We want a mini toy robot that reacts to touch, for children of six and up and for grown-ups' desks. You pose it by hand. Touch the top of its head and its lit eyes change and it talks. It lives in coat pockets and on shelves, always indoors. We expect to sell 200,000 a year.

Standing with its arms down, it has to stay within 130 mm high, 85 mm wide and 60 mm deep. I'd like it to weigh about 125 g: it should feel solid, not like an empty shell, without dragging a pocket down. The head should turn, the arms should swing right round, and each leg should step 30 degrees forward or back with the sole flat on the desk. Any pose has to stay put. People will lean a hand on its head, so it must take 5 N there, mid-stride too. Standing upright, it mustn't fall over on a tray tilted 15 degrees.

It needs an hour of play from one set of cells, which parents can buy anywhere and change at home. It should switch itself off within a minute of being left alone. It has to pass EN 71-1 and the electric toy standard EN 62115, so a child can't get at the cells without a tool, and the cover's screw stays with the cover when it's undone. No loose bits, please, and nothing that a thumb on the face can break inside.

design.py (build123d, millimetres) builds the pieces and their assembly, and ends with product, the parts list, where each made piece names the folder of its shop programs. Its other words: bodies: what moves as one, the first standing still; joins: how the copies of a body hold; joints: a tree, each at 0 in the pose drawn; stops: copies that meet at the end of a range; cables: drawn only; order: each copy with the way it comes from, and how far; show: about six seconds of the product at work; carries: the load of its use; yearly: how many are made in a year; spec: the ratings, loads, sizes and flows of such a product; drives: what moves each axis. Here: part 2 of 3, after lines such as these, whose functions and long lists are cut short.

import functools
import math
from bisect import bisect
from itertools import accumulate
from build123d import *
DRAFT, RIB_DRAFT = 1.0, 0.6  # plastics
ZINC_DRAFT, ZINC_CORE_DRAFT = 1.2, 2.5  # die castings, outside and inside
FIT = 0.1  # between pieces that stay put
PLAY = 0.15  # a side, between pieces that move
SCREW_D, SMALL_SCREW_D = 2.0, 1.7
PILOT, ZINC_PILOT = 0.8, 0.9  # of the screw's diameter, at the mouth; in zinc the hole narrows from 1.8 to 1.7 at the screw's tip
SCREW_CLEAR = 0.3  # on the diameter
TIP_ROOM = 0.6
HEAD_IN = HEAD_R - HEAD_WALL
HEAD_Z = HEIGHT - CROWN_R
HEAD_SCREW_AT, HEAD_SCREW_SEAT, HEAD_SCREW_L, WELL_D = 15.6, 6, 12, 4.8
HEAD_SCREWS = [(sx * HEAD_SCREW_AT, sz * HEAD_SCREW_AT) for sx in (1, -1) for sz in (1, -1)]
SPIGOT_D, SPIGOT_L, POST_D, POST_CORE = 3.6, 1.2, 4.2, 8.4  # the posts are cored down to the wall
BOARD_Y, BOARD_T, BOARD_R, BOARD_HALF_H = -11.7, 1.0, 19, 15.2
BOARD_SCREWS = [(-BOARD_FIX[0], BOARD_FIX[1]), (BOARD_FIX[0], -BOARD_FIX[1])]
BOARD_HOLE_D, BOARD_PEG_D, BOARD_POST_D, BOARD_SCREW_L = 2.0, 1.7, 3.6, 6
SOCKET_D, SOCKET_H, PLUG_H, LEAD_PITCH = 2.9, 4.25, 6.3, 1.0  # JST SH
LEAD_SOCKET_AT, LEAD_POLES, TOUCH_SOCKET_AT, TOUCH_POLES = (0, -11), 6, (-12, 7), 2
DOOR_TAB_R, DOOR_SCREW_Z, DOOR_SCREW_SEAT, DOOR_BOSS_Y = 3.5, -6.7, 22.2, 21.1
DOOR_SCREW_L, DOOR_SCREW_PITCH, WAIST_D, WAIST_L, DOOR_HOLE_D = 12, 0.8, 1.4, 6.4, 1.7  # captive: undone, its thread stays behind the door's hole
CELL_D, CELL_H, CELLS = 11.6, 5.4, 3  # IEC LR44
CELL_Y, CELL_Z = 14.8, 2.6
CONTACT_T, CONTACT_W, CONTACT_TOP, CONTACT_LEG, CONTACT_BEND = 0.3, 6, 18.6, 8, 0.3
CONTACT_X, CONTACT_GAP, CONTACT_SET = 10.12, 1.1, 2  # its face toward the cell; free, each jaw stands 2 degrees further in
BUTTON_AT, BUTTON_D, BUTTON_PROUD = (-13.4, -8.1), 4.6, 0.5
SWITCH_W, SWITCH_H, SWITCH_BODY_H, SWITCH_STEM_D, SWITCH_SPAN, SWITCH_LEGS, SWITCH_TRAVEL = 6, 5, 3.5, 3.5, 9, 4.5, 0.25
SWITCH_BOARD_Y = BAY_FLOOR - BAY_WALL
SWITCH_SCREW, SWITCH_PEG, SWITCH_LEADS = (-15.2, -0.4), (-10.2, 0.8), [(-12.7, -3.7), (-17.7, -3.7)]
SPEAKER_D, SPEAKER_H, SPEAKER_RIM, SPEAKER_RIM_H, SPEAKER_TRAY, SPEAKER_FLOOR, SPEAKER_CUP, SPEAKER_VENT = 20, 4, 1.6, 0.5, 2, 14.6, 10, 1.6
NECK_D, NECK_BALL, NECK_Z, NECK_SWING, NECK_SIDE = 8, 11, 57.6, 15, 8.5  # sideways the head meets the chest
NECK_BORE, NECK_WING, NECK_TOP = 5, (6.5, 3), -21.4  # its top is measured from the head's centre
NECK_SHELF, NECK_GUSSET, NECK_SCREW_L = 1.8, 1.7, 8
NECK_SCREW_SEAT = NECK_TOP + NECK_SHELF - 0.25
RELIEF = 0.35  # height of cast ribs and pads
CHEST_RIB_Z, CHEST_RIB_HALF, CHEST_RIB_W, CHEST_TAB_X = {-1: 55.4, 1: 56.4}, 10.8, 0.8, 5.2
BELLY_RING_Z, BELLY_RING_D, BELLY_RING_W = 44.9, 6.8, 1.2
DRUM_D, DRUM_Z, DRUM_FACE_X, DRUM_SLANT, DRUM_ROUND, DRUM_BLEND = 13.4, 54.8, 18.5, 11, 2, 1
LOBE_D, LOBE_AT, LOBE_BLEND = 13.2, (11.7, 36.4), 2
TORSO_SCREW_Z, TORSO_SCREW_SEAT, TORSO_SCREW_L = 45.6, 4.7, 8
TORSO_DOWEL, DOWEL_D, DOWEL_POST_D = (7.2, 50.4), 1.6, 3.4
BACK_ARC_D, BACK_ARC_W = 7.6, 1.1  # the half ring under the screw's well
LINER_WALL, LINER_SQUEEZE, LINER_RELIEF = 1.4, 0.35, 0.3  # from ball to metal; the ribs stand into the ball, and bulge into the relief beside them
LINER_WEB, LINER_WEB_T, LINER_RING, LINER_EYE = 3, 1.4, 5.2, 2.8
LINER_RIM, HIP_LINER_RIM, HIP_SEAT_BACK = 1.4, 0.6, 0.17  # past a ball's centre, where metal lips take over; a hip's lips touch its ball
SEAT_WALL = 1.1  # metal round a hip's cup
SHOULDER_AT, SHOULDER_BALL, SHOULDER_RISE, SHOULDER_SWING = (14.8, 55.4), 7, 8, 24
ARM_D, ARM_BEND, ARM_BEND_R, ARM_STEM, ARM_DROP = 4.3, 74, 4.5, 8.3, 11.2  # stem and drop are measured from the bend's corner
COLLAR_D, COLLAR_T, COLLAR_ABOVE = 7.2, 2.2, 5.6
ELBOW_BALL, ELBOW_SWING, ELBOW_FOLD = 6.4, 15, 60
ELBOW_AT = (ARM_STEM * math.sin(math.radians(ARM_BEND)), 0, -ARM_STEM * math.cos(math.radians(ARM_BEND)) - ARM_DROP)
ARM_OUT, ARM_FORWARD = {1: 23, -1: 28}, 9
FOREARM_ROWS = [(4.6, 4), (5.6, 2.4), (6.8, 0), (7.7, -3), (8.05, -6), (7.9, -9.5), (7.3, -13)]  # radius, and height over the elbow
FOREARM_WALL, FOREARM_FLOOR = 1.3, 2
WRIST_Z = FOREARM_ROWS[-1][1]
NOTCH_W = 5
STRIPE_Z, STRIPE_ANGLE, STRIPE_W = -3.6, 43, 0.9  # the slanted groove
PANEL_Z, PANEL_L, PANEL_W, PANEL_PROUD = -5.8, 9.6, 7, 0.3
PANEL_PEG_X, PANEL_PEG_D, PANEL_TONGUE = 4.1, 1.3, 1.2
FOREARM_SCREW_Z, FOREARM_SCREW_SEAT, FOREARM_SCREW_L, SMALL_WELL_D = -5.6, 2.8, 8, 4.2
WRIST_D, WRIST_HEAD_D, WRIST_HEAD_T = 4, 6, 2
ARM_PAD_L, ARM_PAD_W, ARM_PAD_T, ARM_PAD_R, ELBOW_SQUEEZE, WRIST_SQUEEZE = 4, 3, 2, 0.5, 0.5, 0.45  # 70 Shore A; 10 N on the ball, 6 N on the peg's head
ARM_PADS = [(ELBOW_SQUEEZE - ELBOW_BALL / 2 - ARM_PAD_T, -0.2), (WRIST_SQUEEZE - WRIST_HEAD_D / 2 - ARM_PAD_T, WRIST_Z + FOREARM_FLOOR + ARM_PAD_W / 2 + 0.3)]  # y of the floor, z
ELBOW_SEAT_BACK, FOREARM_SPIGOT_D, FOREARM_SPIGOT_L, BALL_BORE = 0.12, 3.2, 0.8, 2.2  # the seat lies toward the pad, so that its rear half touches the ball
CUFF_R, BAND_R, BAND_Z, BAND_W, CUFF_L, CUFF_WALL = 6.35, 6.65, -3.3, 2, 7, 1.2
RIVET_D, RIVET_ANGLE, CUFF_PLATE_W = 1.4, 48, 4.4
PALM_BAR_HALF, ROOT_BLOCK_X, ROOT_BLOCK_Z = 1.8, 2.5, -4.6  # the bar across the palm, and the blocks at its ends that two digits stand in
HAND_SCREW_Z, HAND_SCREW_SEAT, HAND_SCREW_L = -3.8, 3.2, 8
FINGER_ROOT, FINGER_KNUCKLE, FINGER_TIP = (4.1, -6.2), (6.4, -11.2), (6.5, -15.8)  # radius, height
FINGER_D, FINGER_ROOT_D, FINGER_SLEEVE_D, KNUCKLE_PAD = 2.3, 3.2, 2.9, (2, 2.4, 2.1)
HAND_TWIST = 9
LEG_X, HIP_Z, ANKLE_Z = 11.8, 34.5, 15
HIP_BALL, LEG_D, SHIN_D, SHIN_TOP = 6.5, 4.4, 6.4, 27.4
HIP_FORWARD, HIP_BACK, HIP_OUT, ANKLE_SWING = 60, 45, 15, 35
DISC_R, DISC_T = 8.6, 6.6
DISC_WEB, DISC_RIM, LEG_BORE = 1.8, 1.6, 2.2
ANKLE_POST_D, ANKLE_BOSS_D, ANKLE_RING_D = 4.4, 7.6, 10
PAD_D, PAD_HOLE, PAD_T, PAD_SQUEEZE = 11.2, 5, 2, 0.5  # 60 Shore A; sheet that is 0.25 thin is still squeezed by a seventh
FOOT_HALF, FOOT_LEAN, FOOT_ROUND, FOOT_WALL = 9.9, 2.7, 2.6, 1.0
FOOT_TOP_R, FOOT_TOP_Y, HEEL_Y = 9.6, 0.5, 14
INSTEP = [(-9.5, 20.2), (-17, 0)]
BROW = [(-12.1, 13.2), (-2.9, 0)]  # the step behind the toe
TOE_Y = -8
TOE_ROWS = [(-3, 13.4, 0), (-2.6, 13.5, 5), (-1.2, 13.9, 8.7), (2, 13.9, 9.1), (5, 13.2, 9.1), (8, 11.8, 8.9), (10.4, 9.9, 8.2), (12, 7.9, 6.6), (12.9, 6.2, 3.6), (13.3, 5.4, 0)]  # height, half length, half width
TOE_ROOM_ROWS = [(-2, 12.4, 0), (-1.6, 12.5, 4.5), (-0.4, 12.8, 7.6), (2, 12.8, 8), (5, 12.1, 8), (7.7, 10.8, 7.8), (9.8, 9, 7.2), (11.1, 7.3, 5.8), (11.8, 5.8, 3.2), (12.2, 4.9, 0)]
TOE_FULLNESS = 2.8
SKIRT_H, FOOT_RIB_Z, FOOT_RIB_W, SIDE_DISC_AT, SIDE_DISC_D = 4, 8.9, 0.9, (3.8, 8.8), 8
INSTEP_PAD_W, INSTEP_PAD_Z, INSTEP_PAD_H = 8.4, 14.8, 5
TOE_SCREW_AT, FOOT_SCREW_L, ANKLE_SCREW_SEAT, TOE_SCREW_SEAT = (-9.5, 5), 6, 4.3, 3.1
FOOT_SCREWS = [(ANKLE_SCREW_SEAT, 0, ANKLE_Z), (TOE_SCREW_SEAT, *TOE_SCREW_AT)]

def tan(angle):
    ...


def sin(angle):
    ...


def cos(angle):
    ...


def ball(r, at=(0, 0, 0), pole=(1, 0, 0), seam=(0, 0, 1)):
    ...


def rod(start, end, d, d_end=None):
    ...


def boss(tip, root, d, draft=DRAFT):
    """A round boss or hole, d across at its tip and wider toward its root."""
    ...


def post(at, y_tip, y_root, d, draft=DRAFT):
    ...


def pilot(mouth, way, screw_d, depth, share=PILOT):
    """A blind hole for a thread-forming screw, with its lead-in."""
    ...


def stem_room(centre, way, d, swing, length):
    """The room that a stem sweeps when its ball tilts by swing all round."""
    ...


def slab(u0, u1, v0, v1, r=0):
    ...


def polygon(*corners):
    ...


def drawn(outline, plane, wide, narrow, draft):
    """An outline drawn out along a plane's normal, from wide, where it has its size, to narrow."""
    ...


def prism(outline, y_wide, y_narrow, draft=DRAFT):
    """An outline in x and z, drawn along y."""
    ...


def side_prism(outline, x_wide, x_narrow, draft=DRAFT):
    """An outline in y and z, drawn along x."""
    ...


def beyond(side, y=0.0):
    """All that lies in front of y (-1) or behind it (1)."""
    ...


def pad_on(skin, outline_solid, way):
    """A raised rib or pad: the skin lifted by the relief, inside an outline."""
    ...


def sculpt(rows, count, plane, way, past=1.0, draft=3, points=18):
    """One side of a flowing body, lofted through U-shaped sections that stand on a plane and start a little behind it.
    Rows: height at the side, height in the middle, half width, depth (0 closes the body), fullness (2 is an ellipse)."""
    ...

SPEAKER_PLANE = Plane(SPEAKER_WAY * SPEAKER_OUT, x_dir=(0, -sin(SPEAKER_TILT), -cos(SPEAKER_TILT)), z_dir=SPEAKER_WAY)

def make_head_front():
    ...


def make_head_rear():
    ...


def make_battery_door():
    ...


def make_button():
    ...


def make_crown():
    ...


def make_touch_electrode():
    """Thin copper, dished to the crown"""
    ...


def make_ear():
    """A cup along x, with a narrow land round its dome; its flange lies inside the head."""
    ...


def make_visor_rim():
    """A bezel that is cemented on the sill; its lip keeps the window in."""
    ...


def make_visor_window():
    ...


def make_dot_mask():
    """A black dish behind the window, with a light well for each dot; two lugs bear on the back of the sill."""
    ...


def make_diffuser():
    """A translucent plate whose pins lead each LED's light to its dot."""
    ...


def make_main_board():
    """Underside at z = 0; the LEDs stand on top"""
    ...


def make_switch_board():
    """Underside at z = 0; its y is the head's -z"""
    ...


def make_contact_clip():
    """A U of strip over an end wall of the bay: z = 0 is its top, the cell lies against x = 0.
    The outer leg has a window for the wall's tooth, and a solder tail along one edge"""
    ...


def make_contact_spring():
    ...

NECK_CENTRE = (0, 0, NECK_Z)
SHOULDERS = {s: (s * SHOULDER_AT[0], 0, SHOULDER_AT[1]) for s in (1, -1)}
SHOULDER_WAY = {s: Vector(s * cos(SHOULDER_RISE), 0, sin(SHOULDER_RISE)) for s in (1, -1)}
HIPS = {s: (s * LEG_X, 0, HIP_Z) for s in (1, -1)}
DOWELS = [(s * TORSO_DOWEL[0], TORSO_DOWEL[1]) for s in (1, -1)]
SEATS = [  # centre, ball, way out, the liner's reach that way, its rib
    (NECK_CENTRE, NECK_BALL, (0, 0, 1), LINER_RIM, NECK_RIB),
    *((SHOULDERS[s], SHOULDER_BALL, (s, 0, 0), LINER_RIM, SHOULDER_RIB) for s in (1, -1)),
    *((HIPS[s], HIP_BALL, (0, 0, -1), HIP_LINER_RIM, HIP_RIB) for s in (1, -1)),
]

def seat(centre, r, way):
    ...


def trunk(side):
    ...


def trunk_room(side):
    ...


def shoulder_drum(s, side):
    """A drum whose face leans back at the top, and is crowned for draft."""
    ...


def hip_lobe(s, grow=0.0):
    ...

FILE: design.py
def torso_skin(side):
    """The trunk, with the shoulder drums and hip lobes blended into it."""
    with BuildPart() as skin:
        add(trunk(side))
        for s in (1, -1):
            add([shoulder_drum(s, side), hip_lobe(s)])
        add(beyond(side, -side * 0.5), mode=Mode.INTERSECT)
        for kind, radius in ((GeomType.CYLINDER, DRUM_BLEND), (GeomType.SPHERE, LOBE_BLEND)):
            flowing = skin.faces().filter_by(GeomType.BSPLINE).sort_by(SortBy.AREA)[-1]
            fillet([e for e in skin.faces().filter_by(kind).edges() if e in flowing.edges()], radius)
    return skin.part


def hip_slot(s, side, swing, reach=9):
    """The arch in which a leg swings fore and aft, with room for it to swing out."""
    r, ends = LEG_D / 2 + PLAY, []
    for y in (-0.5, reach):
        half, level = r + (reach / 2 - y) * tan(1.5) + 0.05, HIP_Z - y / tan(swing)
        with BuildSketch(Plane.XZ.offset(-side * y)) as arch:
            with BuildLine():
                top = EllipticalCenterArc((s * LEG_X, level), half, r / sin(swing), start_angle=0, arc_size=180)
                Polyline(top @ 1, (s * LEG_X - half - 0.2, HIP_Z - 16), (s * LEG_X + half + 0.2, HIP_Z - 16), top @ 0)
            make_face()
        ends.append(arch.sketch.wire())
    out = Vector(s * sin(HIP_OUT), 0, -cos(HIP_OUT))
    return Solid.make_loft(ends, ruled=True) + rod(HIPS[s], Vector(HIPS[s]) + out * reach, LEG_D + PLAY)


def hip_swing(side):
    return HIP_FORWARD if side < 0 else HIP_BACK + 5


def stem_openings():
    """Where neck and arms come out of the torso."""
    return [stem_room(NECK_CENTRE, (0, 0, 1), NECK_D, NECK_SWING, 8), *(stem_room(SHOULDERS[s], SHOULDER_WAY[s], ARM_D, SHOULDER_SWING, 6) for s in (1, -1))]


def liner_cups(side):
    """The outsides of the liner's five cups, which the metal backs."""
    cups = []
    for centre, d, way, rim, _ in SEATS:
        x, _, z = Vector(centre) + Vector(way) * (rim - d)
        cups.append(seat(centre, d / 2 + LINER_WALL, way) & prism(slab(x - d, x + d, z - d, z + d), -side, side * 9, ZINC_CORE_DRAFT))
    return cups


def strip(a, b, width):
    run = Vector(b) - Vector(a)
    across = Vector(-run.Y, run.X).normalized() * width / 2
    return polygon(Vector(a) + across, Vector(b) + across, Vector(b) - across, Vector(a) - across)


def torso_hollows(side):
    """The room inside a casting, the seats of the liner's cups, and the lips that keep each ball in"""
    with BuildPart() as room:
        add(trunk_room(side))
        for s in (1, -1):
            hip = (s * LEG_X, HIP_Z)
            add(prism(slab(s * 2.9, s * 5.2, NECK_Z - 4.5, 66), side * 14, side * (LINER_WEB_T + 0.3), ZINC_CORE_DRAFT), mode=Mode.SUBTRACT)  # cradles the neck's cup
            add(post(hip, -side * 2, side * 12, HIP_BALL + 2 * (LINER_WALL + SEAT_WALL), ZINC_CORE_DRAFT), mode=Mode.SUBTRACT)  # roofs the hip's cup
            add(prism(strip((0, TORSO_SCREW_Z), hip, LINER_WEB + 0.6), -side, side * (LINER_WEB_T + 0.3), ZINC_CORE_DRAFT))  # lets the web through
        add(liner_cups(side))
        add([seat(centre, d / 2 + PLAY, way) for centre, d, way, *_ in SEATS if d != HIP_BALL])
        add([seat(Vector(hip) + Vector(0, 0, HIP_SEAT_BACK), HIP_BALL / 2 + FIT, (0, 0, -1)) for hip in HIPS.values()])
    return room.part


def chest_relief(side):
    """Outlines of the rib across the chest; in front also its two tabs and the parted ring on the belly, at the back a half ring under the screw."""
    z = CHEST_RIB_Z[side]
    with BuildSketch() as relief:
        with Locations((0, z)):
            SlotOverall(2 * CHEST_RIB_HALF, CHEST_RIB_W)
        if side < 0:
            with Locations((CHEST_TAB_X, z - 0.6), (-CHEST_TAB_X, z - 0.6)):
                Trapezoid(3.4, 1.4, 55, rotation=180)
            with Locations((0, BELLY_RING_Z)):
                Circle(BELLY_RING_D / 2)
                Circle(BELLY_RING_D / 2 - BELLY_RING_W, mode=Mode.SUBTRACT)
                Rectangle(BELLY_RING_D + 1, 1.8, mode=Mode.SUBTRACT)
        else:
            with Locations((0, TORSO_SCREW_Z)):
                Circle(BACK_ARC_D / 2)
                Circle(BACK_ARC_D / 2 - BACK_ARC_W, mode=Mode.SUBTRACT)
            add(slab(-BACK_ARC_D, BACK_ARC_D, TORSO_SCREW_Z - 0.3, TORSO_SCREW_Z + BACK_ARC_D / 2 + 1), mode=Mode.SUBTRACT)
    return [prism(face, side * 3, side * 14, 0) for face in relief.faces()]


def torso_well():
    return post((0, TORSO_SCREW_Z), TORSO_SCREW_SEAT, 12, WELL_D - 0.2, ZINC_CORE_DRAFT) + post((0, TORSO_SCREW_Z), 0.5, TORSO_SCREW_SEAT + 1, SCREW_D + SCREW_CLEAR - 0.1, ZINC_CORE_DRAFT)


def torso_half(side):
    """A cast shell with the seats for its liner: front -1, in zinc; rear 1, in aluminium. The two close hard on rim, boss and dowel posts."""
    screw = (0, TORSO_SCREW_Z)
    with BuildPart() as room:
        add(torso_hollows(side))
        add(post(screw, -side * 2, side * 12, 4.6 if side < 0 else 6, ZINC_CORE_DRAFT), mode=Mode.SUBTRACT)
        add([post(at, -side * 2, side * 12, DOWEL_POST_D, ZINC_CORE_DRAFT) for at in DOWELS], mode=Mode.SUBTRACT)
    with BuildPart() as half:
        add(torso_skin(side))
        add([pad_on(trunk(side), outline, (0, side, 0)) for outline in chest_relief(side)])
        add(room.part, mode=Mode.SUBTRACT)
        for opening in (*stem_openings(), *(hip_slot(s, side, hip_swing(side)) for s in (1, -1))):
            add(opening, mode=Mode.SUBTRACT)
        add(beyond(side), mode=Mode.INTERSECT)
        if side < 0:
            add([post(screw, 1, -0.5, SPIGOT_D, ZINC_CORE_DRAFT), *(post(at, 1.6, -0.5, DOWEL_D - 0.1, 4) for at in DOWELS)])
            add(pilot((0, 1, TORSO_SCREW_Z), (0, -1, 0), SCREW_D, 1 + TORSO_SCREW_L - TORSO_SCREW_SEAT + TIP_ROOM, ZINC_PILOT), mode=Mode.SUBTRACT)
        else:
            add([post(screw, 1.2, -1, SPIGOT_D + 2 * FIT, ZINC_CORE_DRAFT), *(post(at, 2, -1, DOWEL_D + FIT, 4) for at in DOWELS)], mode=Mode.SUBTRACT)
            add(torso_well(), mode=Mode.SUBTRACT)
    return half.part


def make_torso_front():
    return torso_half(-1)


def make_torso_rear():
    return torso_half(1)


def liner_mouths():
    return [*stem_openings(), *(hip_slot(s, -1, HIP_FORWARD) for s in (1, -1))]


def make_socket_liner():
    """Five half cups of rubber, 60 Shore A, on a web, with two eyes that grip the dowel posts; one liner lies in each casting.
    The ribs in the cups are drawn free: closing the torso squeezes them by a fifth between ball and metal"""
    screw = (0, TORSO_SCREW_Z)
    with BuildPart() as liner:
        with BuildSketch(Plane.XZ):
            add([strip((0, NECK_Z), screw, LINER_WEB), strip((-SHOULDER_AT[0], SHOULDER_AT[1]), SHOULDER_AT, LINER_WEB)])
            add([strip(screw, (s * LEG_X, HIP_Z), LINER_WEB) for s in (1, -1)])
            add([strip(at, (at[0], SHOULDER_AT[1]), LINER_WEB) for at in DOWELS])
            with Locations(screw):
                Circle(LINER_RING - 0.4)
                Circle(LINER_RING - 1.7, mode=Mode.SUBTRACT)
            with Locations(*DOWELS):
                Circle(LINER_EYE)
                Circle(DOWEL_POST_D / 2 + 0.05, mode=Mode.SUBTRACT)
        extrude(amount=LINER_WEB_T)
        add(liner_cups(-1))
        for centre, d, way, _, (x0, x1, z0, z1) in SEATS:
            x, _, z = centre
            ribs = {(min(s * x0, s * x1), max(s * x0, s * x1)) for s in (1, -1)}
            with BuildPart(mode=Mode.SUBTRACT):
                add(seat(centre, d / 2 + LINER_RELIEF, way))
                add([prism(slab(x + a, x + b, z + z0, z + z1), -d, 1, RIB_DRAFT) for a, b in ribs], mode=Mode.SUBTRACT)
                add(seat(centre, d / 2 - LINER_SQUEEZE, way))
        for opening in liner_mouths():
            add(opening, mode=Mode.SUBTRACT)
        add(beyond(-1, -FIT), mode=Mode.INTERSECT)
    return liner.part


def neck_bore():
    return boss((0, 0, HEAD_Z + NECK_SCREW_SEAT - NECK_SCREW_L - TIP_ROOM), (0, 0, NECK_Z - NECK_BALL), NECK_BORE)


def neck_pilot():
    return pilot((0, 0, HEAD_Z + NECK_TOP), (0, 0, -1), SCREW_D, NECK_TOP - NECK_SCREW_SEAT + NECK_SCREW_L + TIP_ROOM)


def make_neck_post():
    """A hollow post: its ball lies in the torso, its two wings are keyed and screwed in the head."""
    top, wing_x, wing_y = HEAD_Z + NECK_TOP, *NECK_WING
    with BuildPart() as wings:
        add(prism(slab(-wing_x, wing_x, top - 4, top), -wing_y, wing_y, 0))
        add(ball(HEAD_IN - FIT, (0, 0, HEAD_Z)), mode=Mode.INTERSECT)
    with BuildPart() as neck:
        add(ball(NECK_BALL / 2, NECK_CENTRE, pole=(0, 0, 1), seam=(0.6, 0.8, 0)))
        add(rod(NECK_CENTRE, (0, 0, top), NECK_D))
        add(wings.part)
        add([neck_bore(), neck_pilot()], mode=Mode.SUBTRACT)
        split(bisect_by=Plane.XY.offset(NECK_Z - 4.1))
    return neck.part


# ---------------------------------------------------------------- arms
def ball_bores():
    """Each ball is cored from its free end, so that it is smooth where the rubber bears"""
    x, _, z = ELBOW_AT
    return [boss((1.5, 0, 0), (-SHOULDER_BALL, 0, 0), BALL_BORE), boss((x, 0, z + 1.5), (x, 0, z - ELBOW_BALL), BALL_BORE)]


def make_upper_arm():
    """From the shoulder's ball at the origin, round the bend, down to the elbow's ball."""
    x, _, z = ELBOW_AT
    with BuildPart() as arm:
        with BuildLine(Plane.XZ) as path:
            FilletPolyline((0, 0), (x, z + ARM_DROP), (x, z), radius=ARM_BEND_R)
        with BuildSketch(Plane((0, 0, 0), x_dir=(0, 1, 0), z_dir=path.line % 0)):
            Circle(ARM_D / 2)
        sweep()
        with BuildPart():
            with Locations((x, 0, z + COLLAR_ABOVE + COLLAR_T / 2)):
                Cylinder(COLLAR_D / 2, COLLAR_T, rotation=(0, 0, 90))
            fillet(edges().filter_by(GeomType.CIRCLE), 0.5)
        add(ball(SHOULDER_BALL / 2))
        add(ball(ELBOW_BALL / 2, ELBOW_AT, pole=(0, 0, 1), seam=(1, 0, 0)))
        add(ball_bores(), mode=Mode.SUBTRACT)
    return arm.part


@functools.cache
def barrel(side, grow=0.0):
    """The forearm's skin about the elbow, with +x outward; its ends are slightly conical, for draft."""
    rows = [(r + grow, z) for r, z in FOREARM_ROWS]
    (top_r, top), (end_r, end) = rows[0], rows[-1]
    with BuildPart() as skin:
        with BuildSketch(Plane((0, 0, 0), x_dir=(0, -side, 0), z_dir=(-side, 0, 0))):
            with BuildLine():
                Spline(*rows)
                Polyline((end_r, end), (0, end - end_r * tan(2)), (0, top + top_r * tan(2)), (top_r, top))
            make_face()
            fillet([v for v in vertices() if v.X > 1], 0.5)
        revolve(axis=Axis.Z)
    return skin.part


def panel_prism(grow):
    """The panel's outline, from the side: narrower at front and back, for draft."""
    half_w, half_l = PANEL_W / 2 + grow, PANEL_L / 2 + grow
    with BuildSketch() as outline:
        Polygon(*[(y, PANEL_Z + up * (half_l - abs(y) * tan(2))) for y, up in ((0, 1), (-half_w, 1), (-half_w, -1), (0, -1), (half_w, -1), (half_w, 1))], align=None)
        fillet([v for v in vertices() if abs(v.X) > 1], 0.9 + grow)
    return side_prism(outline.sketch, 4.6, 10, 0)


def behind_panel(gap=0.0):
    """What lies inboard of the panel's back, which is a shallow wedge"""
    back = PANEL_PEG_X + 1.45 - gap
    return drawn(polygon((back, 0), (back + 0.1, 5), (0, 5), (0, -5), (back + 0.1, -5)), Plane.XY, -20, 20, 0)


def forearm_openings():
    """What is open toward the seam and breaks the skin: elbow mouth, notch, panel window and wrist bore."""
    half = NOTCH_W / 2
    with BuildSketch() as notch:
        Polygon((0, 6), (-half, 6), (-half, -half + 0.1), (0, -half), (half, -half + 0.1), (half, 6), align=None)
        fillet([v for v in vertices() if abs(v.X) > 1 and v.Y < 0], 1.8)
    return [stem_room((0, 0, 0), (0, 0, 1), ARM_D, ELBOW_SWING, 6), side_prism(notch.sketch, 0, -10, 0), panel_prism(FIT) - behind_panel(FIT),
            rod((0, 0, WRIST_Z - 1), (0, 0, WRIST_Z + FOREARM_FLOOR + 1), WRIST_D + 2 * FIT)]


def forearm_stripe(side):
    """The groove that runs slantwise round the barrel."""
    with BuildSketch() as band:
        with Locations((0, STRIPE_Z)):
            Rectangle(30, STRIPE_W + 0.3, rotation=STRIPE_ANGLE)
    return prism(band.sketch, side * 9, -side * 0.5, 1.5) - barrel(side, -RELIEF)


def forearm_well():
    at = (0, FOREARM_SCREW_Z)
    return post(at, FOREARM_SCREW_SEAT, 10, SMALL_WELL_D) + post(at, -0.5, FOREARM_SCREW_SEAT + 1, SMALL_SCREW_D + SCREW_CLEAR, RIB_DRAFT)


def pad_pockets():
    """In the front half, with room for each pad to bulge"""
    return [prism(slab(-ARM_PAD_L / 2 - 0.2, ARM_PAD_L / 2 + 0.2, z - ARM_PAD_W / 2 - 0.15, z + ARM_PAD_W / 2 + 0.15, 0.4), 0.2, y, RIB_DRAFT) for y, z in ARM_PADS]


def forearm_half(side):
    """A half of the left forearm: front -1, rear 1. The screw closes the halves hard on their seam;
    two rubber pads in the front half press the elbow's ball and the head of the wrist's peg against the rear half."""
    floor, roof, screw, peg = WRIST_Z + FOREARM_FLOOR, -ELBOW_BALL / 2 - 0.9, (0, FOREARM_SCREW_Z), (PANEL_PEG_X, PANEL_Z)
    eye_room = (PANEL_TONGUE + FIT) / 2
    with BuildPart() as room:
        add(barrel(side, -FOREARM_WALL))
        add(prism(slab(-9, 9, floor, roof), -side * 0.5, side * 9), mode=Mode.INTERSECT)
        add(post(screw, -side, side * 9, 4.4 if side < 0 else 5.2), mode=Mode.SUBTRACT)
        if side > 0:
            add(post(screw, FOREARM_SCREW_SEAT - 1.2, 9, SMALL_WELL_D + 1.9), mode=Mode.SUBTRACT)
            add(prism(slab(-1.2, 1.2, floor - 1, FOREARM_SCREW_Z), 9, WRIST_HEAD_D / 2), mode=Mode.SUBTRACT)  # the peg's head turns on this rib
        else:
            add(prism(slab(-ARM_PAD_L / 2 - 1.3, ARM_PAD_L / 2 + 1.3, floor - 1, FOREARM_SCREW_Z - 1), -9, -WRIST_HEAD_D / 2 - 0.3), mode=Mode.SUBTRACT)  # carries the wrist's pad
        add(prism(slab(0, PANEL_PEG_X + 1.3, PANEL_Z - 1.7, roof + 1), side * 9, side * eye_room), mode=Mode.SUBTRACT)
    with BuildPart() as half:
        add(barrel(side))
        add(forearm_stripe(side), mode=Mode.SUBTRACT)
        add(room.part, mode=Mode.SUBTRACT)
        add(ball(ELBOW_BALL / 2 + FIT, (0, -ELBOW_SEAT_BACK, 0), pole=(0, 1, 0), seam=(-0.7, 0, 0.7)), mode=Mode.SUBTRACT)
        add(pad_pockets() if side < 0 else post((0, -0.4), 5.2, 0, 3.4), mode=Mode.SUBTRACT)  # the rear seat is cored to a ring
        for opening in forearm_openings():
            add(opening, mode=Mode.SUBTRACT)
        add(post(peg, side * eye_room, -side, PANEL_PEG_D + 2.1), mode=Mode.SUBTRACT)  # room for the panel's eye
        add(beyond(side), mode=Mode.INTERSECT)
        if side < 0:
            add([post(peg, 2.2, -1.5, PANEL_PEG_D - 0.1), post(screw, FOREARM_SPIGOT_L, -0.5, FOREARM_SPIGOT_D - FIT)])
            add(pilot((0, FOREARM_SPIGOT_L, FOREARM_SCREW_Z), (0, -1, 0), SMALL_SCREW_D, FOREARM_SPIGOT_L + FOREARM_SCREW_L - FOREARM_SCREW_SEAT + TIP_ROOM), mode=Mode.SUBTRACT)
        else:
            add([forearm_well(), post(peg, 2.8, 0, PANEL_PEG_D + FIT), post(screw, FOREARM_SPIGOT_L + 2 * FIT, -1, FOREARM_SPIGOT_D + FIT)], mode=Mode.SUBTRACT)
    return half.part


def make_forearm_pad():
    """Rubber at its free thickness"""
    with BuildPart() as pad:
        with BuildSketch():
            RectangleRounded(ARM_PAD_L, ARM_PAD_W, ARM_PAD_R)
        extrude(amount=ARM_PAD_T)
    return pad.part


def make_left_forearm_front():
    return forearm_half(-1)


def make_left_forearm_rear():
    return forearm_half(1)


def make_right_forearm_front():
    return mirror(forearm_half(-1), Plane.YZ)


def make_right_forearm_rear():
    return mirror(forearm_half(1), Plane.YZ)


def make_forearm_panel():
    """A curved insert in the outer seam; the eye on its tongue hangs on a peg."""
    with BuildPart() as panel:
        add(panel_prism(0))
        add(barrel_all_round(PANEL_PROUD), mode=Mode.INTERSECT)
        add(behind_panel(), mode=Mode.SUBTRACT)
        with BuildSketch(Plane.XZ):
            with Locations((PANEL_PEG_X, PANEL_Z)):
                Circle(PANEL_PEG_D / 2 + 0.95)
                Rectangle(2.5, PANEL_PEG_D + 1.9, align=(Align.MIN, Align.CENTER))
                Circle(PANEL_PEG_D / 2 + FIT * 0.8, mode=Mode.SUBTRACT)
        extrude(amount=PANEL_TONGUE / 2, both=True)
    return panel.part


def barrel_all_round(grow):
    """The skin with its seam turned inward."""
    return barrel(1, grow).rotate(Axis.Z, -90)


def finger(angle):
    """A fixed digit of a flared root, two sleeved joints and a knuckle pad, at an angle round the cuff."""
    root, knuckle, tip = (Vector(r, 0, z) for r, z in (FINGER_ROOT, FINGER_KNUCKLE, FINGER_TIP))
    along = lambda a, b, t: a + (b - a) * t
    width, length, out = KNUCKLE_PAD
    with BuildPart() as digit:
        add(rod(root, along(root, knuckle, 0.34), FINGER_ROOT_D, FINGER_D))
        add(rod(along(root, knuckle, 0.34), knuckle, FINGER_D))
        add(rod(along(root, knuckle, 0.42), along(root, knuckle, 0.8), FINGER_SLEEVE_D - 0.15))
        add(rod(along(knuckle, tip, 0.05), along(knuckle, tip, 0.6), FINGER_SLEEVE_D))
        add(rod(along(knuckle, tip, -0.1), tip, FINGER_D - 0.1))
        fillet(digit.faces().sort_by(Axis.Z)[0].edges(), 0.3)
        with BuildPart():
            with Locations(knuckle + Vector(out / 2, 0, 0)):
                Box(out, width, length, rotation=(0, -6, 0))
            fillet(edges(), 0.3)
    return digit.part.rotate(Axis.Z, angle)


@functools.cache
def cuff(side, r=CUFF_R, inset=0.0):
    """The drum of the hand; top and palm are slightly conical."""
    top, palm = -inset - 0.25, inset - CUFF_L
    with BuildPart() as drum:
        with BuildSketch(Plane((0, 0, 0), x_dir=(0, -side, 0), z_dir=(-side, 0, 0))):
            Polygon((0, top), (r, top - 0.2), (r, palm + 0.2), (0, palm), align=None)
        revolve(axis=Axis.Z)
    return drum.part


def hand_side(side):
    """All that belongs to the hand (-1) or to its cover (1)."""
    return beyond(side) + palm_bar() if side < 0 else beyond(side)


def cuff_straps(side):
    """The belt round the cuff; in front also the plate that crosses it, and a tab under it at each side."""
    with BuildPart() as straps:
        add(prism(slab(-8, 8, BAND_Z - BAND_W / 2, BAND_Z + BAND_W / 2), 0, side * 8))
        if side < 0:
            add(prism(slab(-CUFF_PLATE_W / 2, CUFF_PLATE_W / 2, 0.4 - CUFF_L, -0.7), -4, -8))
            add([prism(slab(-8, 8, 0.5 - CUFF_L, BAND_Z), 0, way * (PALM_BAR_HALF - 0.2)) for way in (1, -1)])
        add(hand_side(side), mode=Mode.INTERSECT)
        add(cuff(side, BAND_R), mode=Mode.INTERSECT)
    return straps.part


def palm_bar(grow=0.0):
    """Where the hand reaches past the seam into its cover, so that the two digits on the seam are rooted all round."""
    x, high, low = ROOT_BLOCK_X - grow, ROOT_BLOCK_Z + grow, CUFF_WALL + 0.3 - CUFF_L + grow
    outline = polygon((-8, -8), (8, -8), (8, high), (x, high), (x, low), (-x, low), (-x, high), (-8, high))
    return prism(outline, -0.5, PALM_BAR_HALF + grow)


def hand_well():
    at = (0, HAND_SCREW_Z)
    return post(at, HAND_SCREW_SEAT, 9, SMALL_WELL_D) + post(at, -0.5, HAND_SCREW_SEAT + 1, SMALL_SCREW_D + SCREW_CLEAR, RIB_DRAFT)

def hand_half(side):
    """Half a cuff with its straps and rivet heads, and the finger on that side."""
    with BuildPart() as room:
        add(cuff(side, CUFF_R - CUFF_WALL, CUFF_WALL))
        add(prism(slab(-2, 2, -9, 1), side * 9, -side * 3), mode=Mode.SUBTRACT)
        if side > 0:
            add(post((0, HAND_SCREW_Z), HAND_SCREW_SEAT - 1.2, 9, SMALL_WELL_D + 1.9), mode=Mode.SUBTRACT)
        else:
            add(prism(slab(-9, 9, -9, ROOT_BLOCK_Z + 0.3), -9, 3), mode=Mode.SUBTRACT)
    with BuildPart() as half:
        add(cuff(side) - room.part)
        add(hand_side(side), mode=Mode.INTERSECT)
        add(cuff_straps(side) - room.part)
        for angle in (RIVET_ANGLE, -RIVET_ANGLE, 0) if side < 0 else (RIVET_ANGLE, -RIVET_ANGLE):
            way = Vector(sin(angle), side * cos(angle), 0)
            add(ball(RIVET_D * 0.6, way * (BAND_R - 0.5) + Vector(0, 0, BAND_Z), pole=(0, 0, 1), seam=-way))
        add(finger(side * 90) - room.part)
    return half.part


def make_hand():
    """The front half of the cuff, with three digits and the headed peg of the wrist."""
    with BuildPart() as peg:
        with BuildSketch(Plane.YZ):
            under = FOREARM_FLOOR + FIT
            Polygon((0, -1.3), (WRIST_D / 2, -1.2), (WRIST_D / 2, under), (WRIST_HEAD_D / 2, under + 0.05), (WRIST_HEAD_D / 2, under + WRIST_HEAD_T - 0.3), (WRIST_HEAD_D / 2 - 0.3, under + WRIST_HEAD_T), (0, under + WRIST_HEAD_T + 0.1), align=None)
        revolve(axis=Axis.Z)
    with BuildPart() as hand:
        add(hand_half(-1))
        add([peg.part, finger(0), finger(180)])
        add(pilot((0, 0, HAND_SCREW_Z), (0, -1, 0), SMALL_SCREW_D, HAND_SCREW_L - HAND_SCREW_SEAT + TIP_ROOM), mode=Mode.SUBTRACT)
    return hand.part


def cuff_notches():
    """Where the cover closes round the peg and the bar of the palm."""
    return [rod((0, 0, -1.75), (0, 0, 1), WRIST_D + 2 * FIT), palm_bar(FIT)]


def make_cuff_cover():
    with BuildPart() as cover:
        add(hand_half(1))
        add([*cuff_notches(), hand_well()], mode=Mode.SUBTRACT)
    return cover.part


# ---------------------------------------------------------------- legs and feet
def leg_bore():
    return boss((0, 0, DISC_R - 0.3), (0, 0, HIP_Z - ANKLE_Z + HIP_BALL), LEG_BORE - 0.2, RIB_DRAFT)


def make_leg_link():
    """A disc about the ankle's axis (x), a round shin, and the hip's ball on its stem."""
    hip, shin_top = HIP_Z - ANKLE_Z, SHIN_TOP - ANKLE_Z
    with BuildPart() as leg:
        with BuildSketch():
            face, web, inner = DISC_T / 2, DISC_WEB / 2, DISC_R - DISC_RIM
            bore = ANKLE_POST_D / 2 + PLAY
            Polygon((0, bore), (web, bore + 0.02), (web, inner - 0.1), (face, inner), (face, DISC_R - 0.4), (face - 0.3, DISC_R - 0.1), (0, DISC_R), align=None)
            mirror(about=Plane.YZ)
        revolve(axis=Axis.X)
        with BuildSketch(Plane.XZ):
            Polygon((0, DISC_R - 1.5), (SHIN_D / 2, DISC_R - 1.5), (SHIN_D / 2, shin_top), (LEG_D / 2, shin_top + 0.9), (LEG_D / 2, hip), (0, hip), align=None)
        revolve(axis=Axis.Z)
        add(ball(HIP_BALL / 2, (0, 0, hip), pole=(0, 0, 1), seam=(1, 0, 0)))
        add(leg_bore(), mode=Mode.SUBTRACT)
    return leg.part


def make_friction_pad():
    """A rubber washer at its free thickness; the link's web and the foot squeeze it by a quarter"""
    with BuildPart() as pad:
        with BuildSketch():
            Circle(PAD_D / 2)
            Circle(PAD_HOLE / 2, mode=Mode.SUBTRACT)
        extrude(amount=PAD_T)
    return pad.part


@functools.cache
def shoe(inset=0.0):
    """The upper of the shoe on the +x side, with leaning side and rounded edges; inset gives its room or its relief."""
    centre, heel = Vector(FOOT_TOP_Y, ANKLE_Z), Vector(HEEL_Y, 0)
    draft = ZINC_CORE_DRAFT if inset > 0 else ZINC_DRAFT
    with BuildSketch() as profile:
        with BuildLine():
            waist = Vector(HEEL_Y - 1.3, FOOT_RIB_Z)
            reach = waist - centre
            turn = math.degrees(math.atan2(reach.Y, reach.X) + math.acos(FOOT_TOP_R / reach.length))
            back = centre + Vector(cos(turn), sin(turn)) * FOOT_TOP_R
            ThreePointArc(back, centre + Vector(0, FOOT_TOP_R), centre + Vector(-cos(40), sin(40)) * FOOT_TOP_R)
            Polyline(centre + Vector(-cos(40), sin(40)) * FOOT_TOP_R, *INSTEP, heel, waist, back)
        make_face()
        fillet([v for v in vertices() if abs(v.Y - FOOT_RIB_Z) < 0.1], 30)
        fillet([v for v in vertices() if abs(v.X - INSTEP[0][0]) < 0.1], FOOT_ROUND + 0.5)
        fillet([v for v in vertices() if abs(v.Y - ANKLE_Z - FOOT_TOP_R * sin(40)) < 0.01 and v.X < 0], 1.2)
        offset(amount=tan(draft) - inset, kind=Kind.INTERSECTION)
    flank = Plane((FOOT_HALF - inset, 0, 0), z_dir=(cos(FOOT_LEAN), 0, sin(FOOT_LEAN)))
    with BuildPart() as upper:
        add(side_prism(profile.sketch, -1, FOOT_HALF + 1, draft))
        split(bisect_by=flank, keep=Keep.BOTTOM)
        edges_round = [e for e in upper.faces().sort_by(Axis.X)[-1].edges() if e.center().Z > 2.5]
        fillet(edges_round, FOOT_ROUND - inset)
    return upper.part


def ahead_of_brow(shift=0.0):
    """What the step behind the toe cuts off the upper."""
    (y0, z0), (y1, z1) = BROW
    run = Vector(y1 - y0, z1 - z0)
    a, b = Vector(y0 + shift, z0) - run * 0.3, Vector(y1 + shift, z1) + run * 0.3
    return side_prism(polygon(a, b, (-30, b.Y), (-30, a.Y)), FOOT_HALF + 2, -2, ZINC_DRAFT).translate((0, 0.25, 0))


def toe(rows, past):
    return sculpt([(z, z, half, depth, TOE_FULLNESS) for z, half, depth in rows], 30, Plane((0, TOE_Y, 0), x_dir=(0, 1, 0), z_dir=(1, 0, 0)), 1, past)


def above_sole(lift=0.0, draft=1.0):
    return side_prism(slab(-40, 40, lift - 2 * tan(draft), 40), -2, 14, draft)


def ankle_slot():
    """The slot in which the link swings; its two ends stop the shin."""
    reach, half = 2 * FOOT_TOP_R, SHIN_D / 2
    axis, out = Vector(sin(ANKLE_SWING), cos(ANKLE_SWING)), Vector(cos(ANKLE_SWING), -sin(ANKLE_SWING))
    near, far = out * half, out * half + axis * reach
    with BuildSketch() as slot:
        with Locations((0, ANKLE_Z)):
            Polygon(near, far, (-far.X, far.Y), (-near.X, near.Y), align=None)
            Circle(DISC_R + 0.3)
    return side_prism(slot.sketch, 0, DISC_T / 2 + PLAY, 2)


def foot_wells():
    return [boss((x, y, z), (12, y, z), WELL_D - 0.3, ZINC_CORE_DRAFT) + boss((0.5, y, z), (x + 1, y, z), SCREW_D + SCREW_CLEAR - 0.1, ZINC_CORE_DRAFT) for x, y, z in FOOT_SCREWS]


@functools.cache
def foot_skin():
    with BuildSketch() as flank:  # skirt, rib and disc
        add(slab(-15, 20, -2, SKIRT_H))
        add(slab(-15, 20, FOOT_RIB_Z - FOOT_RIB_W / 2 - 0.2, FOOT_RIB_Z + FOOT_RIB_W / 2 + 0.2))
        with Locations(SIDE_DISC_AT):
            Circle(SIDE_DISC_D / 2 + 0.2)
    with BuildSketch() as bell:  # the pad on the instep
        with Locations((0, INSTEP_PAD_Z)):
            Ellipse(INSTEP_PAD_W / 2, INSTEP_PAD_H)
        add(slab(-9, 9, 0, INSTEP_PAD_Z), mode=Mode.SUBTRACT)
    with BuildPart() as skin:
        add(shoe())
        for outline in flank.faces():
            add(shoe(-RELIEF) & side_prism(outline, -1, FOOT_HALF + 1, ZINC_DRAFT))
        add(shoe(-RELIEF) & prism(bell.sketch, -8, -14, 0))
        add(ahead_of_brow(), mode=Mode.SUBTRACT)
        add(toe(TOE_ROWS, 1))
        add(above_sole(), mode=Mode.INTERSECT)
    return skin.part


@functools.cache
def foot_half(inner):
    """The +x half of a foot. The inner half takes the screws' heads, the outer half their threads."""
    pad_x, (toe_y, toe_z) = DISC_WEB / 2 + PAD_T - PAD_SQUEEZE, TOE_SCREW_AT
    at_ankle, at_toe = (lambda x: (x, 0, ANKLE_Z)), (lambda x: (x, toe_y, toe_z))
    tip = pad_x + 0.8  # of the outer half's post, inside the inner half
    with BuildPart() as room:
        add(shoe(FOOT_WALL) - ahead_of_brow(FOOT_WALL + 0.4))
        add(toe(TOE_ROOM_ROWS, 1.5))
        add(above_sole(FOOT_WALL + 0.05, ZINC_CORE_DRAFT - 0.3), mode=Mode.INTERSECT)
        add(ankle_slot())
        add(boss(at_ankle(pad_x), at_ankle(12), ANKLE_BOSS_D if inner else ANKLE_RING_D, ZINC_CORE_DRAFT), mode=Mode.SUBTRACT)
        if not inner:
            add(boss(at_ankle(7.8), at_ankle(1), ANKLE_RING_D - 2.4, ZINC_CORE_DRAFT))
        add(boss(at_toe(-3), at_toe(12), 5.6 if inner else 3.8, ZINC_CORE_DRAFT), mode=Mode.SUBTRACT)
        if inner:
            add(side_prism(slab(toe_y - 2.8, toe_y + 2.8, -1, toe_z), 12, -3, ZINC_CORE_DRAFT), mode=Mode.SUBTRACT)
    with BuildPart() as half:
        add(foot_skin())
        add(room.part, mode=Mode.SUBTRACT)
        split(bisect_by=Plane.YZ)
        if inner:
            add(foot_wells(), mode=Mode.SUBTRACT)
            add([boss(at_ankle(tip + FIT), at_ankle(0), ANKLE_POST_D, ZINC_CORE_DRAFT), boss(at_toe(1.4), at_toe(-1), SPIGOT_D + 2 * FIT, ZINC_CORE_DRAFT)], mode=Mode.SUBTRACT)
        else:
            add([boss(at_ankle(-tip), at_ankle(8.2), ANKLE_POST_D - 2 * FIT, 1.8), boss(at_toe(-1.3), at_toe(0.5), SPIGOT_D, ZINC_CORE_DRAFT)])
            for (x, y, z), mouth in zip(FOOT_SCREWS, (tip, 1.3)):
                add(pilot((-mouth, y, z), (1, 0, 0), SCREW_D, mouth + FOOT_SCREW_L - x + TIP_ROOM, ZINC_PILOT), mode=Mode.SUBTRACT)
    return half.part


def make_left_foot_outer():
    return foot_half(False)


def make_left_foot_inner():
    return mirror(foot_half(True), Plane.YZ)


def make_right_foot_outer():
    return mirror(foot_half(False), Plane.YZ)


def make_right_foot_inner():
    return foot_half(True)


# ---------------------------------------------------------------- bought parts
def make_screw(d, length, captive=False):
    """A pan-head screw for plastics and light metals, with a cross recess; a captive one is waisted under its head."""
    head_r, head_h = 0.95 * d, 0.83 * d
    shank = [(d / 2, -WAIST_L), (WAIST_D / 2, -WAIST_L), (WAIST_D / 2, 0)] if captive else [(d / 2, 0)]
    with BuildPart() as screw:
        with BuildSketch(Plane.XZ):
            with BuildLine():
                Polyline((0.62 * d, head_h), (0, head_h), (0, -length), (0.1 * d, -length), (d / 2, 0.8 * d - length), *shank, (head_r, 0), (head_r, 0.48 * d))
                TangentArc((head_r, 0.48 * d), (0.62 * d, head_h), tangent=(0, 1))
            make_face()
        revolve(axis=Axis.Z)
        for plane in (Plane.XZ, Plane.YZ):
            with BuildSketch(plane):
                Polygon((-0.55 * d, head_h), (-0.15 * d, 0.3 * d), (0.15 * d, 0.3 * d), (0.55 * d, head_h), align=None)
            extrude(amount=0.12 * d, both=True, mode=Mode.SUBTRACT)
    return screw.part


def make_cell():
    """LR44: the can's flat bottom (plus) at z = 0, the cap (minus) on top."""
    with BuildPart() as cell:
        with BuildSketch(Plane.XZ):
            Polygon((0, 0), (CELL_D / 2 - 0.3, 0), (CELL_D / 2, 0.3), (CELL_D / 2, CELL_H - 0.9), (CELL_D / 2 - 0.5, CELL_H - 0.4), (4.5, CELL_H - 0.4), (4.3, CELL_H), (0, CELL_H), align=None)
        revolve(axis=Axis.Z)
    return cell.part


def make_speaker_basket():
    a, b, g = SPEAKER_D / 2 - SPEAKER_RIM - 0.8, SPEAKER_FLOOR / 2, -SPEAKER_RIM_H
    with BuildPart() as basket:
        with BuildSketch(Plane.XZ):  # 0.5 mm sheet, pressed to a tray with a flat rim
            with BuildLine():
                Polyline((0, -SPEAKER_TRAY), (b, -SPEAKER_TRAY), (a, g), (SPEAKER_D / 2, g), (SPEAKER_D / 2, g - 0.5), (a + 0.5, g - 0.5), (b + 0.4, -SPEAKER_TRAY - 0.5), (0, -SPEAKER_TRAY - 0.5), close=True)
            make_face()
        revolve(axis=Axis.Z)
        with PolarLocations((SPEAKER_CUP + SPEAKER_FLOOR) / 4, 6):
            Cylinder(SPEAKER_VENT / 2, 100, mode=Mode.SUBTRACT)
        with Locations((0, 0, -SPEAKER_H)):
            Cylinder(SPEAKER_CUP / 2, SPEAKER_H - SPEAKER_TRAY, align=(Align.CENTER, Align.CENTER, Align.MIN))  # the magnet in its cup
        fillet(basket.edges().group_by(Axis.Z)[0], 0.5)
    return basket.part


def make_speaker_cone():
    a, g, c = SPEAKER_D / 2 - SPEAKER_RIM, -SPEAKER_RIM_H, SPEAKER_CUP * 0.36
    roll, low = 0.07 * SPEAKER_D, -SPEAKER_TRAY + 0.6
    with BuildPart() as cone:
        with BuildSketch(Plane.XZ):  # rim, roll, cone and dome: one curve drawn twice, 0.25 mm apart
            with BuildLine():
                for up in (0, 0.25):
                    Line((a - 0.02, g + up), (a - 0.8, g + up))
                    ThreePointArc((a - 0.8, g + up), (a - 0.8 - roll / 2, g + up + 0.1 * roll), (a - 0.8 - roll, g + up))
                    Line((a - 0.8 - roll, g + up), (c, low + up))
                    ThreePointArc((c, low + up), (c / 2, low + up + 0.19 * c), (0, low + up + 0.25 * c))
                Line((a - 0.02, g), (a - 0.02, g + 0.25))
                Line((0, low + 0.25 * c), (0, low + 0.25 * c + 0.25))
            make_face()
        revolve(axis=Axis.Z)
    return cone.part


def make_speaker_gasket():
    with BuildPart() as gasket:
        Cylinder(SPEAKER_D / 2, SPEAKER_RIM_H, align=(Align.CENTER, Align.CENTER, Align.MAX))
        Cylinder(SPEAKER_D / 2 - SPEAKER_RIM, SPEAKER_RIM_H, align=(Align.CENTER, Align.CENTER, Align.MAX), mode=Mode.SUBTRACT)
    return gasket.part


def make_speaker_terminals():
    wide = (SPEAKER_FLOOR - SPEAKER_CUP) / 2 - 0.6
    with BuildPart() as terminals:
        with Locations((0, -(SPEAKER_FLOOR + SPEAKER_CUP) / 4, -SPEAKER_TRAY - 0.5)):
            Box(SPEAKER_CUP * 0.38, wide, 0.6, align=(Align.CENTER, Align.CENTER, Align.MAX))
        with Locations(*[(s * SPEAKER_CUP * 0.1, -(SPEAKER_FLOOR + SPEAKER_CUP) / 4, -SPEAKER_TRAY - 1.1) for s in (-1, 1)]):
            Cylinder(wide * 0.4, 0.2, align=(Align.CENTER, Align.CENTER, Align.MAX))  # solder
    return terminals.part


def make_switch_body():
    side = SWITCH_W / 2
    leg = [(side - 0.3, 1), (side - 0.3, 1.3), (side + 0.7, 1.3), (side + 0.7, 0.3), (SWITCH_SPAN / 2, 0.3), (SWITCH_SPAN / 2, 0), (side + 0.4, 0), (side + 0.4, 1)]
    with BuildPart() as body:
        with Locations((0, 0, (SWITCH_BODY_H - 0.4) / 2)):
            Box(SWITCH_W, SWITCH_W, SWITCH_BODY_H - 0.4)
        with Locations((0, 0, SWITCH_BODY_H - 0.2)):
            Box(SWITCH_W - 0.3, SWITCH_W - 0.3, 0.4)  # the steel cover
        with Locations(*[(s * 0.38 * SWITCH_W, t * 0.38 * SWITCH_W, SWITCH_BODY_H + 0.1) for s in (-1, 1) for t in (-1, 1)]):
            Cylinder(0.07 * SWITCH_W, 0.2)  # the pegs that rivet it on
        with Locations((0, 0, SWITCH_BODY_H)):
            Cylinder(SWITCH_STEM_D / 2 + 0.1, 2.6, mode=Mode.SUBTRACT)
        for y in (-SWITCH_LEGS / 2, SWITCH_LEGS / 2):
            with BuildSketch(Plane.XZ.offset(y)):
                Polygon(*leg[::-1], align=None)
                mirror(about=Plane.YZ)
            extrude(amount=0.35, both=True)
    return body.part


def make_switch_stem():
    with BuildPart() as stem:
        with Locations((0, 0, SWITCH_BODY_H - 0.8)):
            Cylinder(SWITCH_STEM_D / 2, SWITCH_H - SWITCH_BODY_H + 0.8, align=(Align.CENTER, Align.CENTER, Align.MIN))
        chamfer(stem.faces().sort_by(Axis.Z)[-1].edges(), 0.15)
    return stem.part


def socket_size(poles):
    return (poles + 2) * LEAD_PITCH, SOCKET_D, SOCKET_H


def plug_nose(poles, grow):
    """The part of the plug that enters the socket, with its two key ribs."""
    w, d, _ = socket_size(poles)
    with BuildSketch() as nose:
        Rectangle(w - 1 + 2 * grow, d - 1.2 + 2 * grow)
        with Locations(*[(s * (w / 2 - 0.9), d / 2 - 0.6) for s in (1, -1)]):
            Rectangle(0.6 + 2 * grow, 0.5 + 2 * grow)
    return nose.sketch


def make_socket(poles):
    w, d, h = socket_size(poles)
    with BuildPart() as socket:
        Box(w, d, h, align=(Align.CENTER, Align.CENTER, Align.MIN))
        with BuildSketch(Plane.XY.offset(h)):
            add(plug_nose(poles, -0.015))
        extrude(amount=1.2 - h, mode=Mode.SUBTRACT)
    return socket.part


def make_plug(poles):
    w, d, h = socket_size(poles)
    with BuildPart() as plug:
        with BuildSketch(Plane.XY.offset(1.2)):
            add(plug_nose(poles, 0))
        extrude(amount=h - 1.2)
        with Locations((0, 0, h)):
            Box(w, d - 0.2, PLUG_H - h, align=(Align.CENTER, Align.CENTER, Align.MIN))
    return plug.part


# ---------------------------------------------------------------- places
def facing(at, way, x_dir=None):
    """A place whose z points along way."""
    return Location(Plane(at, x_dir=x_dir, z_dir=way))


HEAD = Pos(0, 0, HEAD_Z)
BACK, FORTH = (0, 1, 0), (0, -1, 0)
ARM = {s: Pos(SHOULDERS[s]) * Rot(0, -s * ARM_OUT[s], 0) * Rot(-ARM_FORWARD, 0, 0) for s in (1, -1)}
OUTWARD = {1: Rot(0, 0, 0), -1: Rot(0, 0, 180)}
FOREARM = {s: ARM[s] * Pos(s * ELBOW_AT[0], 0, ELBOW_AT[2]) for s in (1, -1)}
HAND = {s: FOREARM[s] * Pos(0, 0, WRIST_Z) * Rot(0, 0, s * HAND_TWIST) for s in (1, -1)}
FOOT = {s: Pos(s * LEG_X, 0, 0) for s in (1, -1)}
MAIN_BOARD = HEAD * facing((0, BOARD_Y + BOARD_T, 0), FORTH, (1, 0, 0))
LEAD_SOCKET, TOUCH_SOCKET = (HEAD * facing((x, BOARD_Y + BOARD_T, z), BACK, (1, 0, 0)) for x, z in (LEAD_SOCKET_AT, TOUCH_SOCKET_AT))
SWITCH = HEAD * facing((BUTTON_AT[0], SWITCH_BOARD_Y, BUTTON_AT[1]), BACK, (1, 0, 0))
SPEAKER = HEAD * Location(SPEAKER_PLANE)
CLIP = {s: HEAD * facing((s * CONTACT_X, CONTACT_TOP, CELL_Z), BACK, (s, 0, 0)) for s in (1, -1)}
PAD_X = DISC_WEB / 2 - PAD_SQUEEZE / 2

if __name__ == "__main__":
    ear, liner, upper_arm, panel, hand, cover, leg, pad = make_ear(), make_socket_liner(), make_upper_arm(), make_forearm_panel(), make_hand(), make_cuff_cover(), make_leg_link(), make_friction_pad()
    clip, cell, forearm_pad = make_contact_clip(), make_cell(), make_forearm_pad()
    head_screw, foot_screw = make_screw(SCREW_D, HEAD_SCREW_L), make_screw(SCREW_D, FOOT_SCREW_L)
    board_screw, forearm_screw, hand_screw = (make_screw(SMALL_SCREW_D, length) for length in (BOARD_SCREW_L, FOREARM_SCREW_L, HAND_SCREW_L))
    assembly = Compound(children=[
        Pos(0, 0, 0) * make_torso_front(),  # Torso front-1
        Pos(0, 0, 0) * make_torso_rear(),  # Torso rear-1
        *[OUTWARD[s] * liner for s in (1, -1)],  # Socket liner
        facing((0, TORSO_SCREW_SEAT, TORSO_SCREW_Z), BACK) * make_screw(SCREW_D, TORSO_SCREW_L),  # Torso screw-1
        Pos(0, 0, 0) * make_neck_post(),  # Neck post-1
        HEAD * Pos(0, 0, NECK_SCREW_SEAT) * make_screw(SCREW_D, NECK_SCREW_L),  # Neck screw-1
        HEAD * make_head_front(),  # Head front-1
        HEAD * make_head_rear(),  # Head rear-1
        *[HEAD * facing((x, HEAD_SCREW_SEAT, z), BACK) * head_screw for x, z in HEAD_SCREWS],  # Head screw
        HEAD * make_crown(),  # Crown-1
        HEAD * make_touch_electrode(),  # Touch electrode-1
        *[HEAD * Rot(0, turn, 0) * ear for turn in (0, 180)],  # Ear
        HEAD * make_visor_rim(),  # Visor rim-1
        HEAD * make_visor_window(),  # Visor window-1
        HEAD * make_dot_mask(),  # Dot mask-1
        HEAD * make_diffuser(),  # Diffuser-1
        MAIN_BOARD * make_main_board(),  # Main board-1
        *[HEAD * facing((x, BOARD_Y + BOARD_T, z), BACK) * board_screw for x, z in BOARD_SCREWS],  # Board screw
        HEAD * facing((SWITCH_SCREW[0], SWITCH_BOARD_Y - BOARD_T, SWITCH_SCREW[1]), FORTH) * board_screw,  # Board screw-3
        LEAD_SOCKET * make_socket(LEAD_POLES),  # Lead socket-1
        LEAD_SOCKET * make_plug(LEAD_POLES),  # Lead plug-1
        TOUCH_SOCKET * make_socket(TOUCH_POLES),  # Touch socket-1
        TOUCH_SOCKET * make_plug(TOUCH_POLES),  # Touch plug-1
        HEAD * facing((0, SWITCH_BOARD_Y - BOARD_T, 0), BACK, (1, 0, 0)) * make_switch_board(),  # Switch board-1
        SWITCH * make_switch_body(),  # Switch body-1
        SWITCH * make_switch_stem(),  # Switch stem-1
        HEAD * make_button(),  # Button-1
        SPEAKER * make_speaker_basket(),  # Speaker basket-1
        SPEAKER * make_speaker_cone(),  # Speaker cone-1
        SPEAKER * make_speaker_gasket(),  # Speaker gasket-1
        SPEAKER * make_speaker_terminals(),  # Speaker terminals-1
        *[CLIP[s] * clip for s in (1, -1)],  # Contact clip
        HEAD * facing((-CONTACT_X, CELL_Y, CELL_Z), (1, 0, 0)) * make_contact_spring(),  # Contact spring-1
        *[HEAD * facing((CONTACT_X - k * CELL_H, CELL_Y, CELL_Z), (-1, 0, 0)) * cell for k in range(CELLS)],  # Cell
        HEAD * make_battery_door(),  # Battery door-1
        HEAD * facing((0, DOOR_SCREW_SEAT, DOOR_SCREW_Z), BACK) * make_screw(SCREW_D, DOOR_SCREW_L, captive=True),  # Door screw-1
        *[ARM[s] * OUTWARD[s] * upper_arm for s in (1, -1)],  # Upper arm
        FOREARM[1] * make_left_forearm_front(),  # Left forearm front-1
        FOREARM[1] * make_left_forearm_rear(),  # Left forearm rear-1
        FOREARM[-1] * make_right_forearm_front(),  # Right forearm front-1
        FOREARM[-1] * make_right_forearm_rear(),  # Right forearm rear-1
        *[FOREARM[s] * OUTWARD[s] * panel for s in (1, -1)],  # Forearm panel
        *[FOREARM[s] * facing((0, y, z), BACK, (1, 0, 0)) * forearm_pad for s in (1, -1) for y, z in ARM_PADS],  # Forearm pad
        *[FOREARM[s] * facing((0, FOREARM_SCREW_SEAT, FOREARM_SCREW_Z), BACK) * forearm_screw for s in (1, -1)],  # Forearm screw
        *[HAND[s] * hand for s in (1, -1)],  # Hand
        *[HAND[s] * cover for s in (1, -1)],  # Cuff cover
        *[HAND[s] * facing((0, HAND_SCREW_SEAT, HAND_SCREW_Z), BACK) * hand_screw for s in (1, -1)],  # Hand screw
        *[FOOT[s] * Pos(0, 0, ANKLE_Z) * leg for s in (1, -1)],  # Leg link
        FOOT[1] * make_left_foot_outer(),  # Left foot outer-1
        FOOT[1] * make_left_foot_inner(),  # Left foot inner-1
        FOOT[-1] * make_right_foot_outer(),  # Right foot outer-1
        FOOT[-1] * make_right_foot_inner(),  # Right foot inner-1
        *[FOOT[s] * facing((way * s * PAD_X, 0, ANKLE_Z), (way * s, 0, 0)) * pad for s in (1, -1) for way in (1, -1)],  # Friction pad
        *[FOOT[s] * facing((-s * x, y, z), (-s, 0, 0)) * foot_screw for s in (1, -1) for x, y, z in FOOT_SCREWS],  # Foot screw
    ])


# ---------------------------------------------------------------- product
def made(name, material, finish, **more):
    return {name: {"folder": name.lower().replace(" ", "_"), "material": material, "finish": finish, **more}}


def tapping(d, length, finish="nickel"):
    return {"bought": f"TAPPING {d:g}x{length:g}", "finish": finish}


def point(place, *at):
    return [round(v, 3) for v in (place * Pos(*at)).position]


def sided(s, low, high):
    """A left limb's range, mirrored for the right."""
    return sorted((s * low, s * high))


def way(place, *direction):
    return [round(v, 4) for v in (place * Pos(*direction)).position - place.position]


WHITE, BLUE, BLACK, ENAMEL = "#f2f2f7 plastic", "#93bfe3 plastic", "#101010 plastic", "#f5f5f2 paint"
SPEAKER_NAME, SWITCH_NAME = "small loudspeaker 20 x 4, 16 ohm, 0.5 W", "tactile switch 6 x 6 x 5, surface mount, 1.6 N"
SIDES = {1: ("left", "Left", 1), -1: ("right", "Right", 2)}

pieces = {
    **made("Torso front", "zinc", ENAMEL), **made("Torso rear", "aluminium", ENAMEL), **made("Socket liner", "rubber NBR", "#f2f2f7 rubber"), **made("Neck post", "ABS", WHITE),
    **made("Head front", "ABS", WHITE), **made("Head rear", "ABS", WHITE), **made("Battery door", "ABS", WHITE), **made("Button", "ABS", WHITE),
    **made("Crown", "ABS", BLUE), **made("Ear", "ABS", BLUE), **made("Forearm panel", "ABS", BLUE),
    **made("Visor rim", "ABS", BLACK), **made("Visor window", "PC", "#b80c0c clear plastic"), **made("Dot mask", "ABS", BLACK),
    **made("Diffuser", "PS", "#ff5a14 plastic"),
    **made("Main board", "FR4", "green"), **made("Switch board", "FR4", "green"), **made("Touch electrode", "copper", "copper"),
    **made("Contact clip", "brass C260", "nickel", flexible=True), **made("Contact spring", "spring steel", "nickel"),
    **made("Upper arm", "acetal (POM)", BLACK), **made("Hand", "ABS", BLACK), **made("Cuff cover", "ABS", BLACK), **made("Leg link", "acetal (POM)", BLACK),
    **made("Friction pad", "rubber NBR", "black rubber"), **made("Forearm pad", "rubber NBR", "black rubber"),
    **made("Left forearm front", "ABS", WHITE), **made("Left forearm rear", "ABS", WHITE), **made("Right forearm front", "ABS", WHITE), **made("Right forearm rear", "ABS", WHITE),
    **made("Left foot outer", "zinc", ENAMEL), **made("Left foot inner", "zinc", ENAMEL), **made("Right foot outer", "zinc", ENAMEL), **made("Right foot inner", "zinc", ENAMEL),
    "Torso screw": tapping(SCREW_D, TORSO_SCREW_L, "blackened steel"), "Head screw": tapping(SCREW_D, HEAD_SCREW_L), "Foot screw": tapping(SCREW_D, FOOT_SCREW_L),
    "Door screw": {"bought": f"captive thread-forming screw {SCREW_D:g} x {DOOR_SCREW_L}, waisted, pan head", "material": "steel", "finish": "nickel", "grams": 0.28,
                   "threads": [{"male": True, "d": SCREW_D, "pitch": -DOOR_SCREW_PITCH, "from": [0, 0, -WAIST_L], "to": [0, 0, -DOOR_SCREW_L]}]},
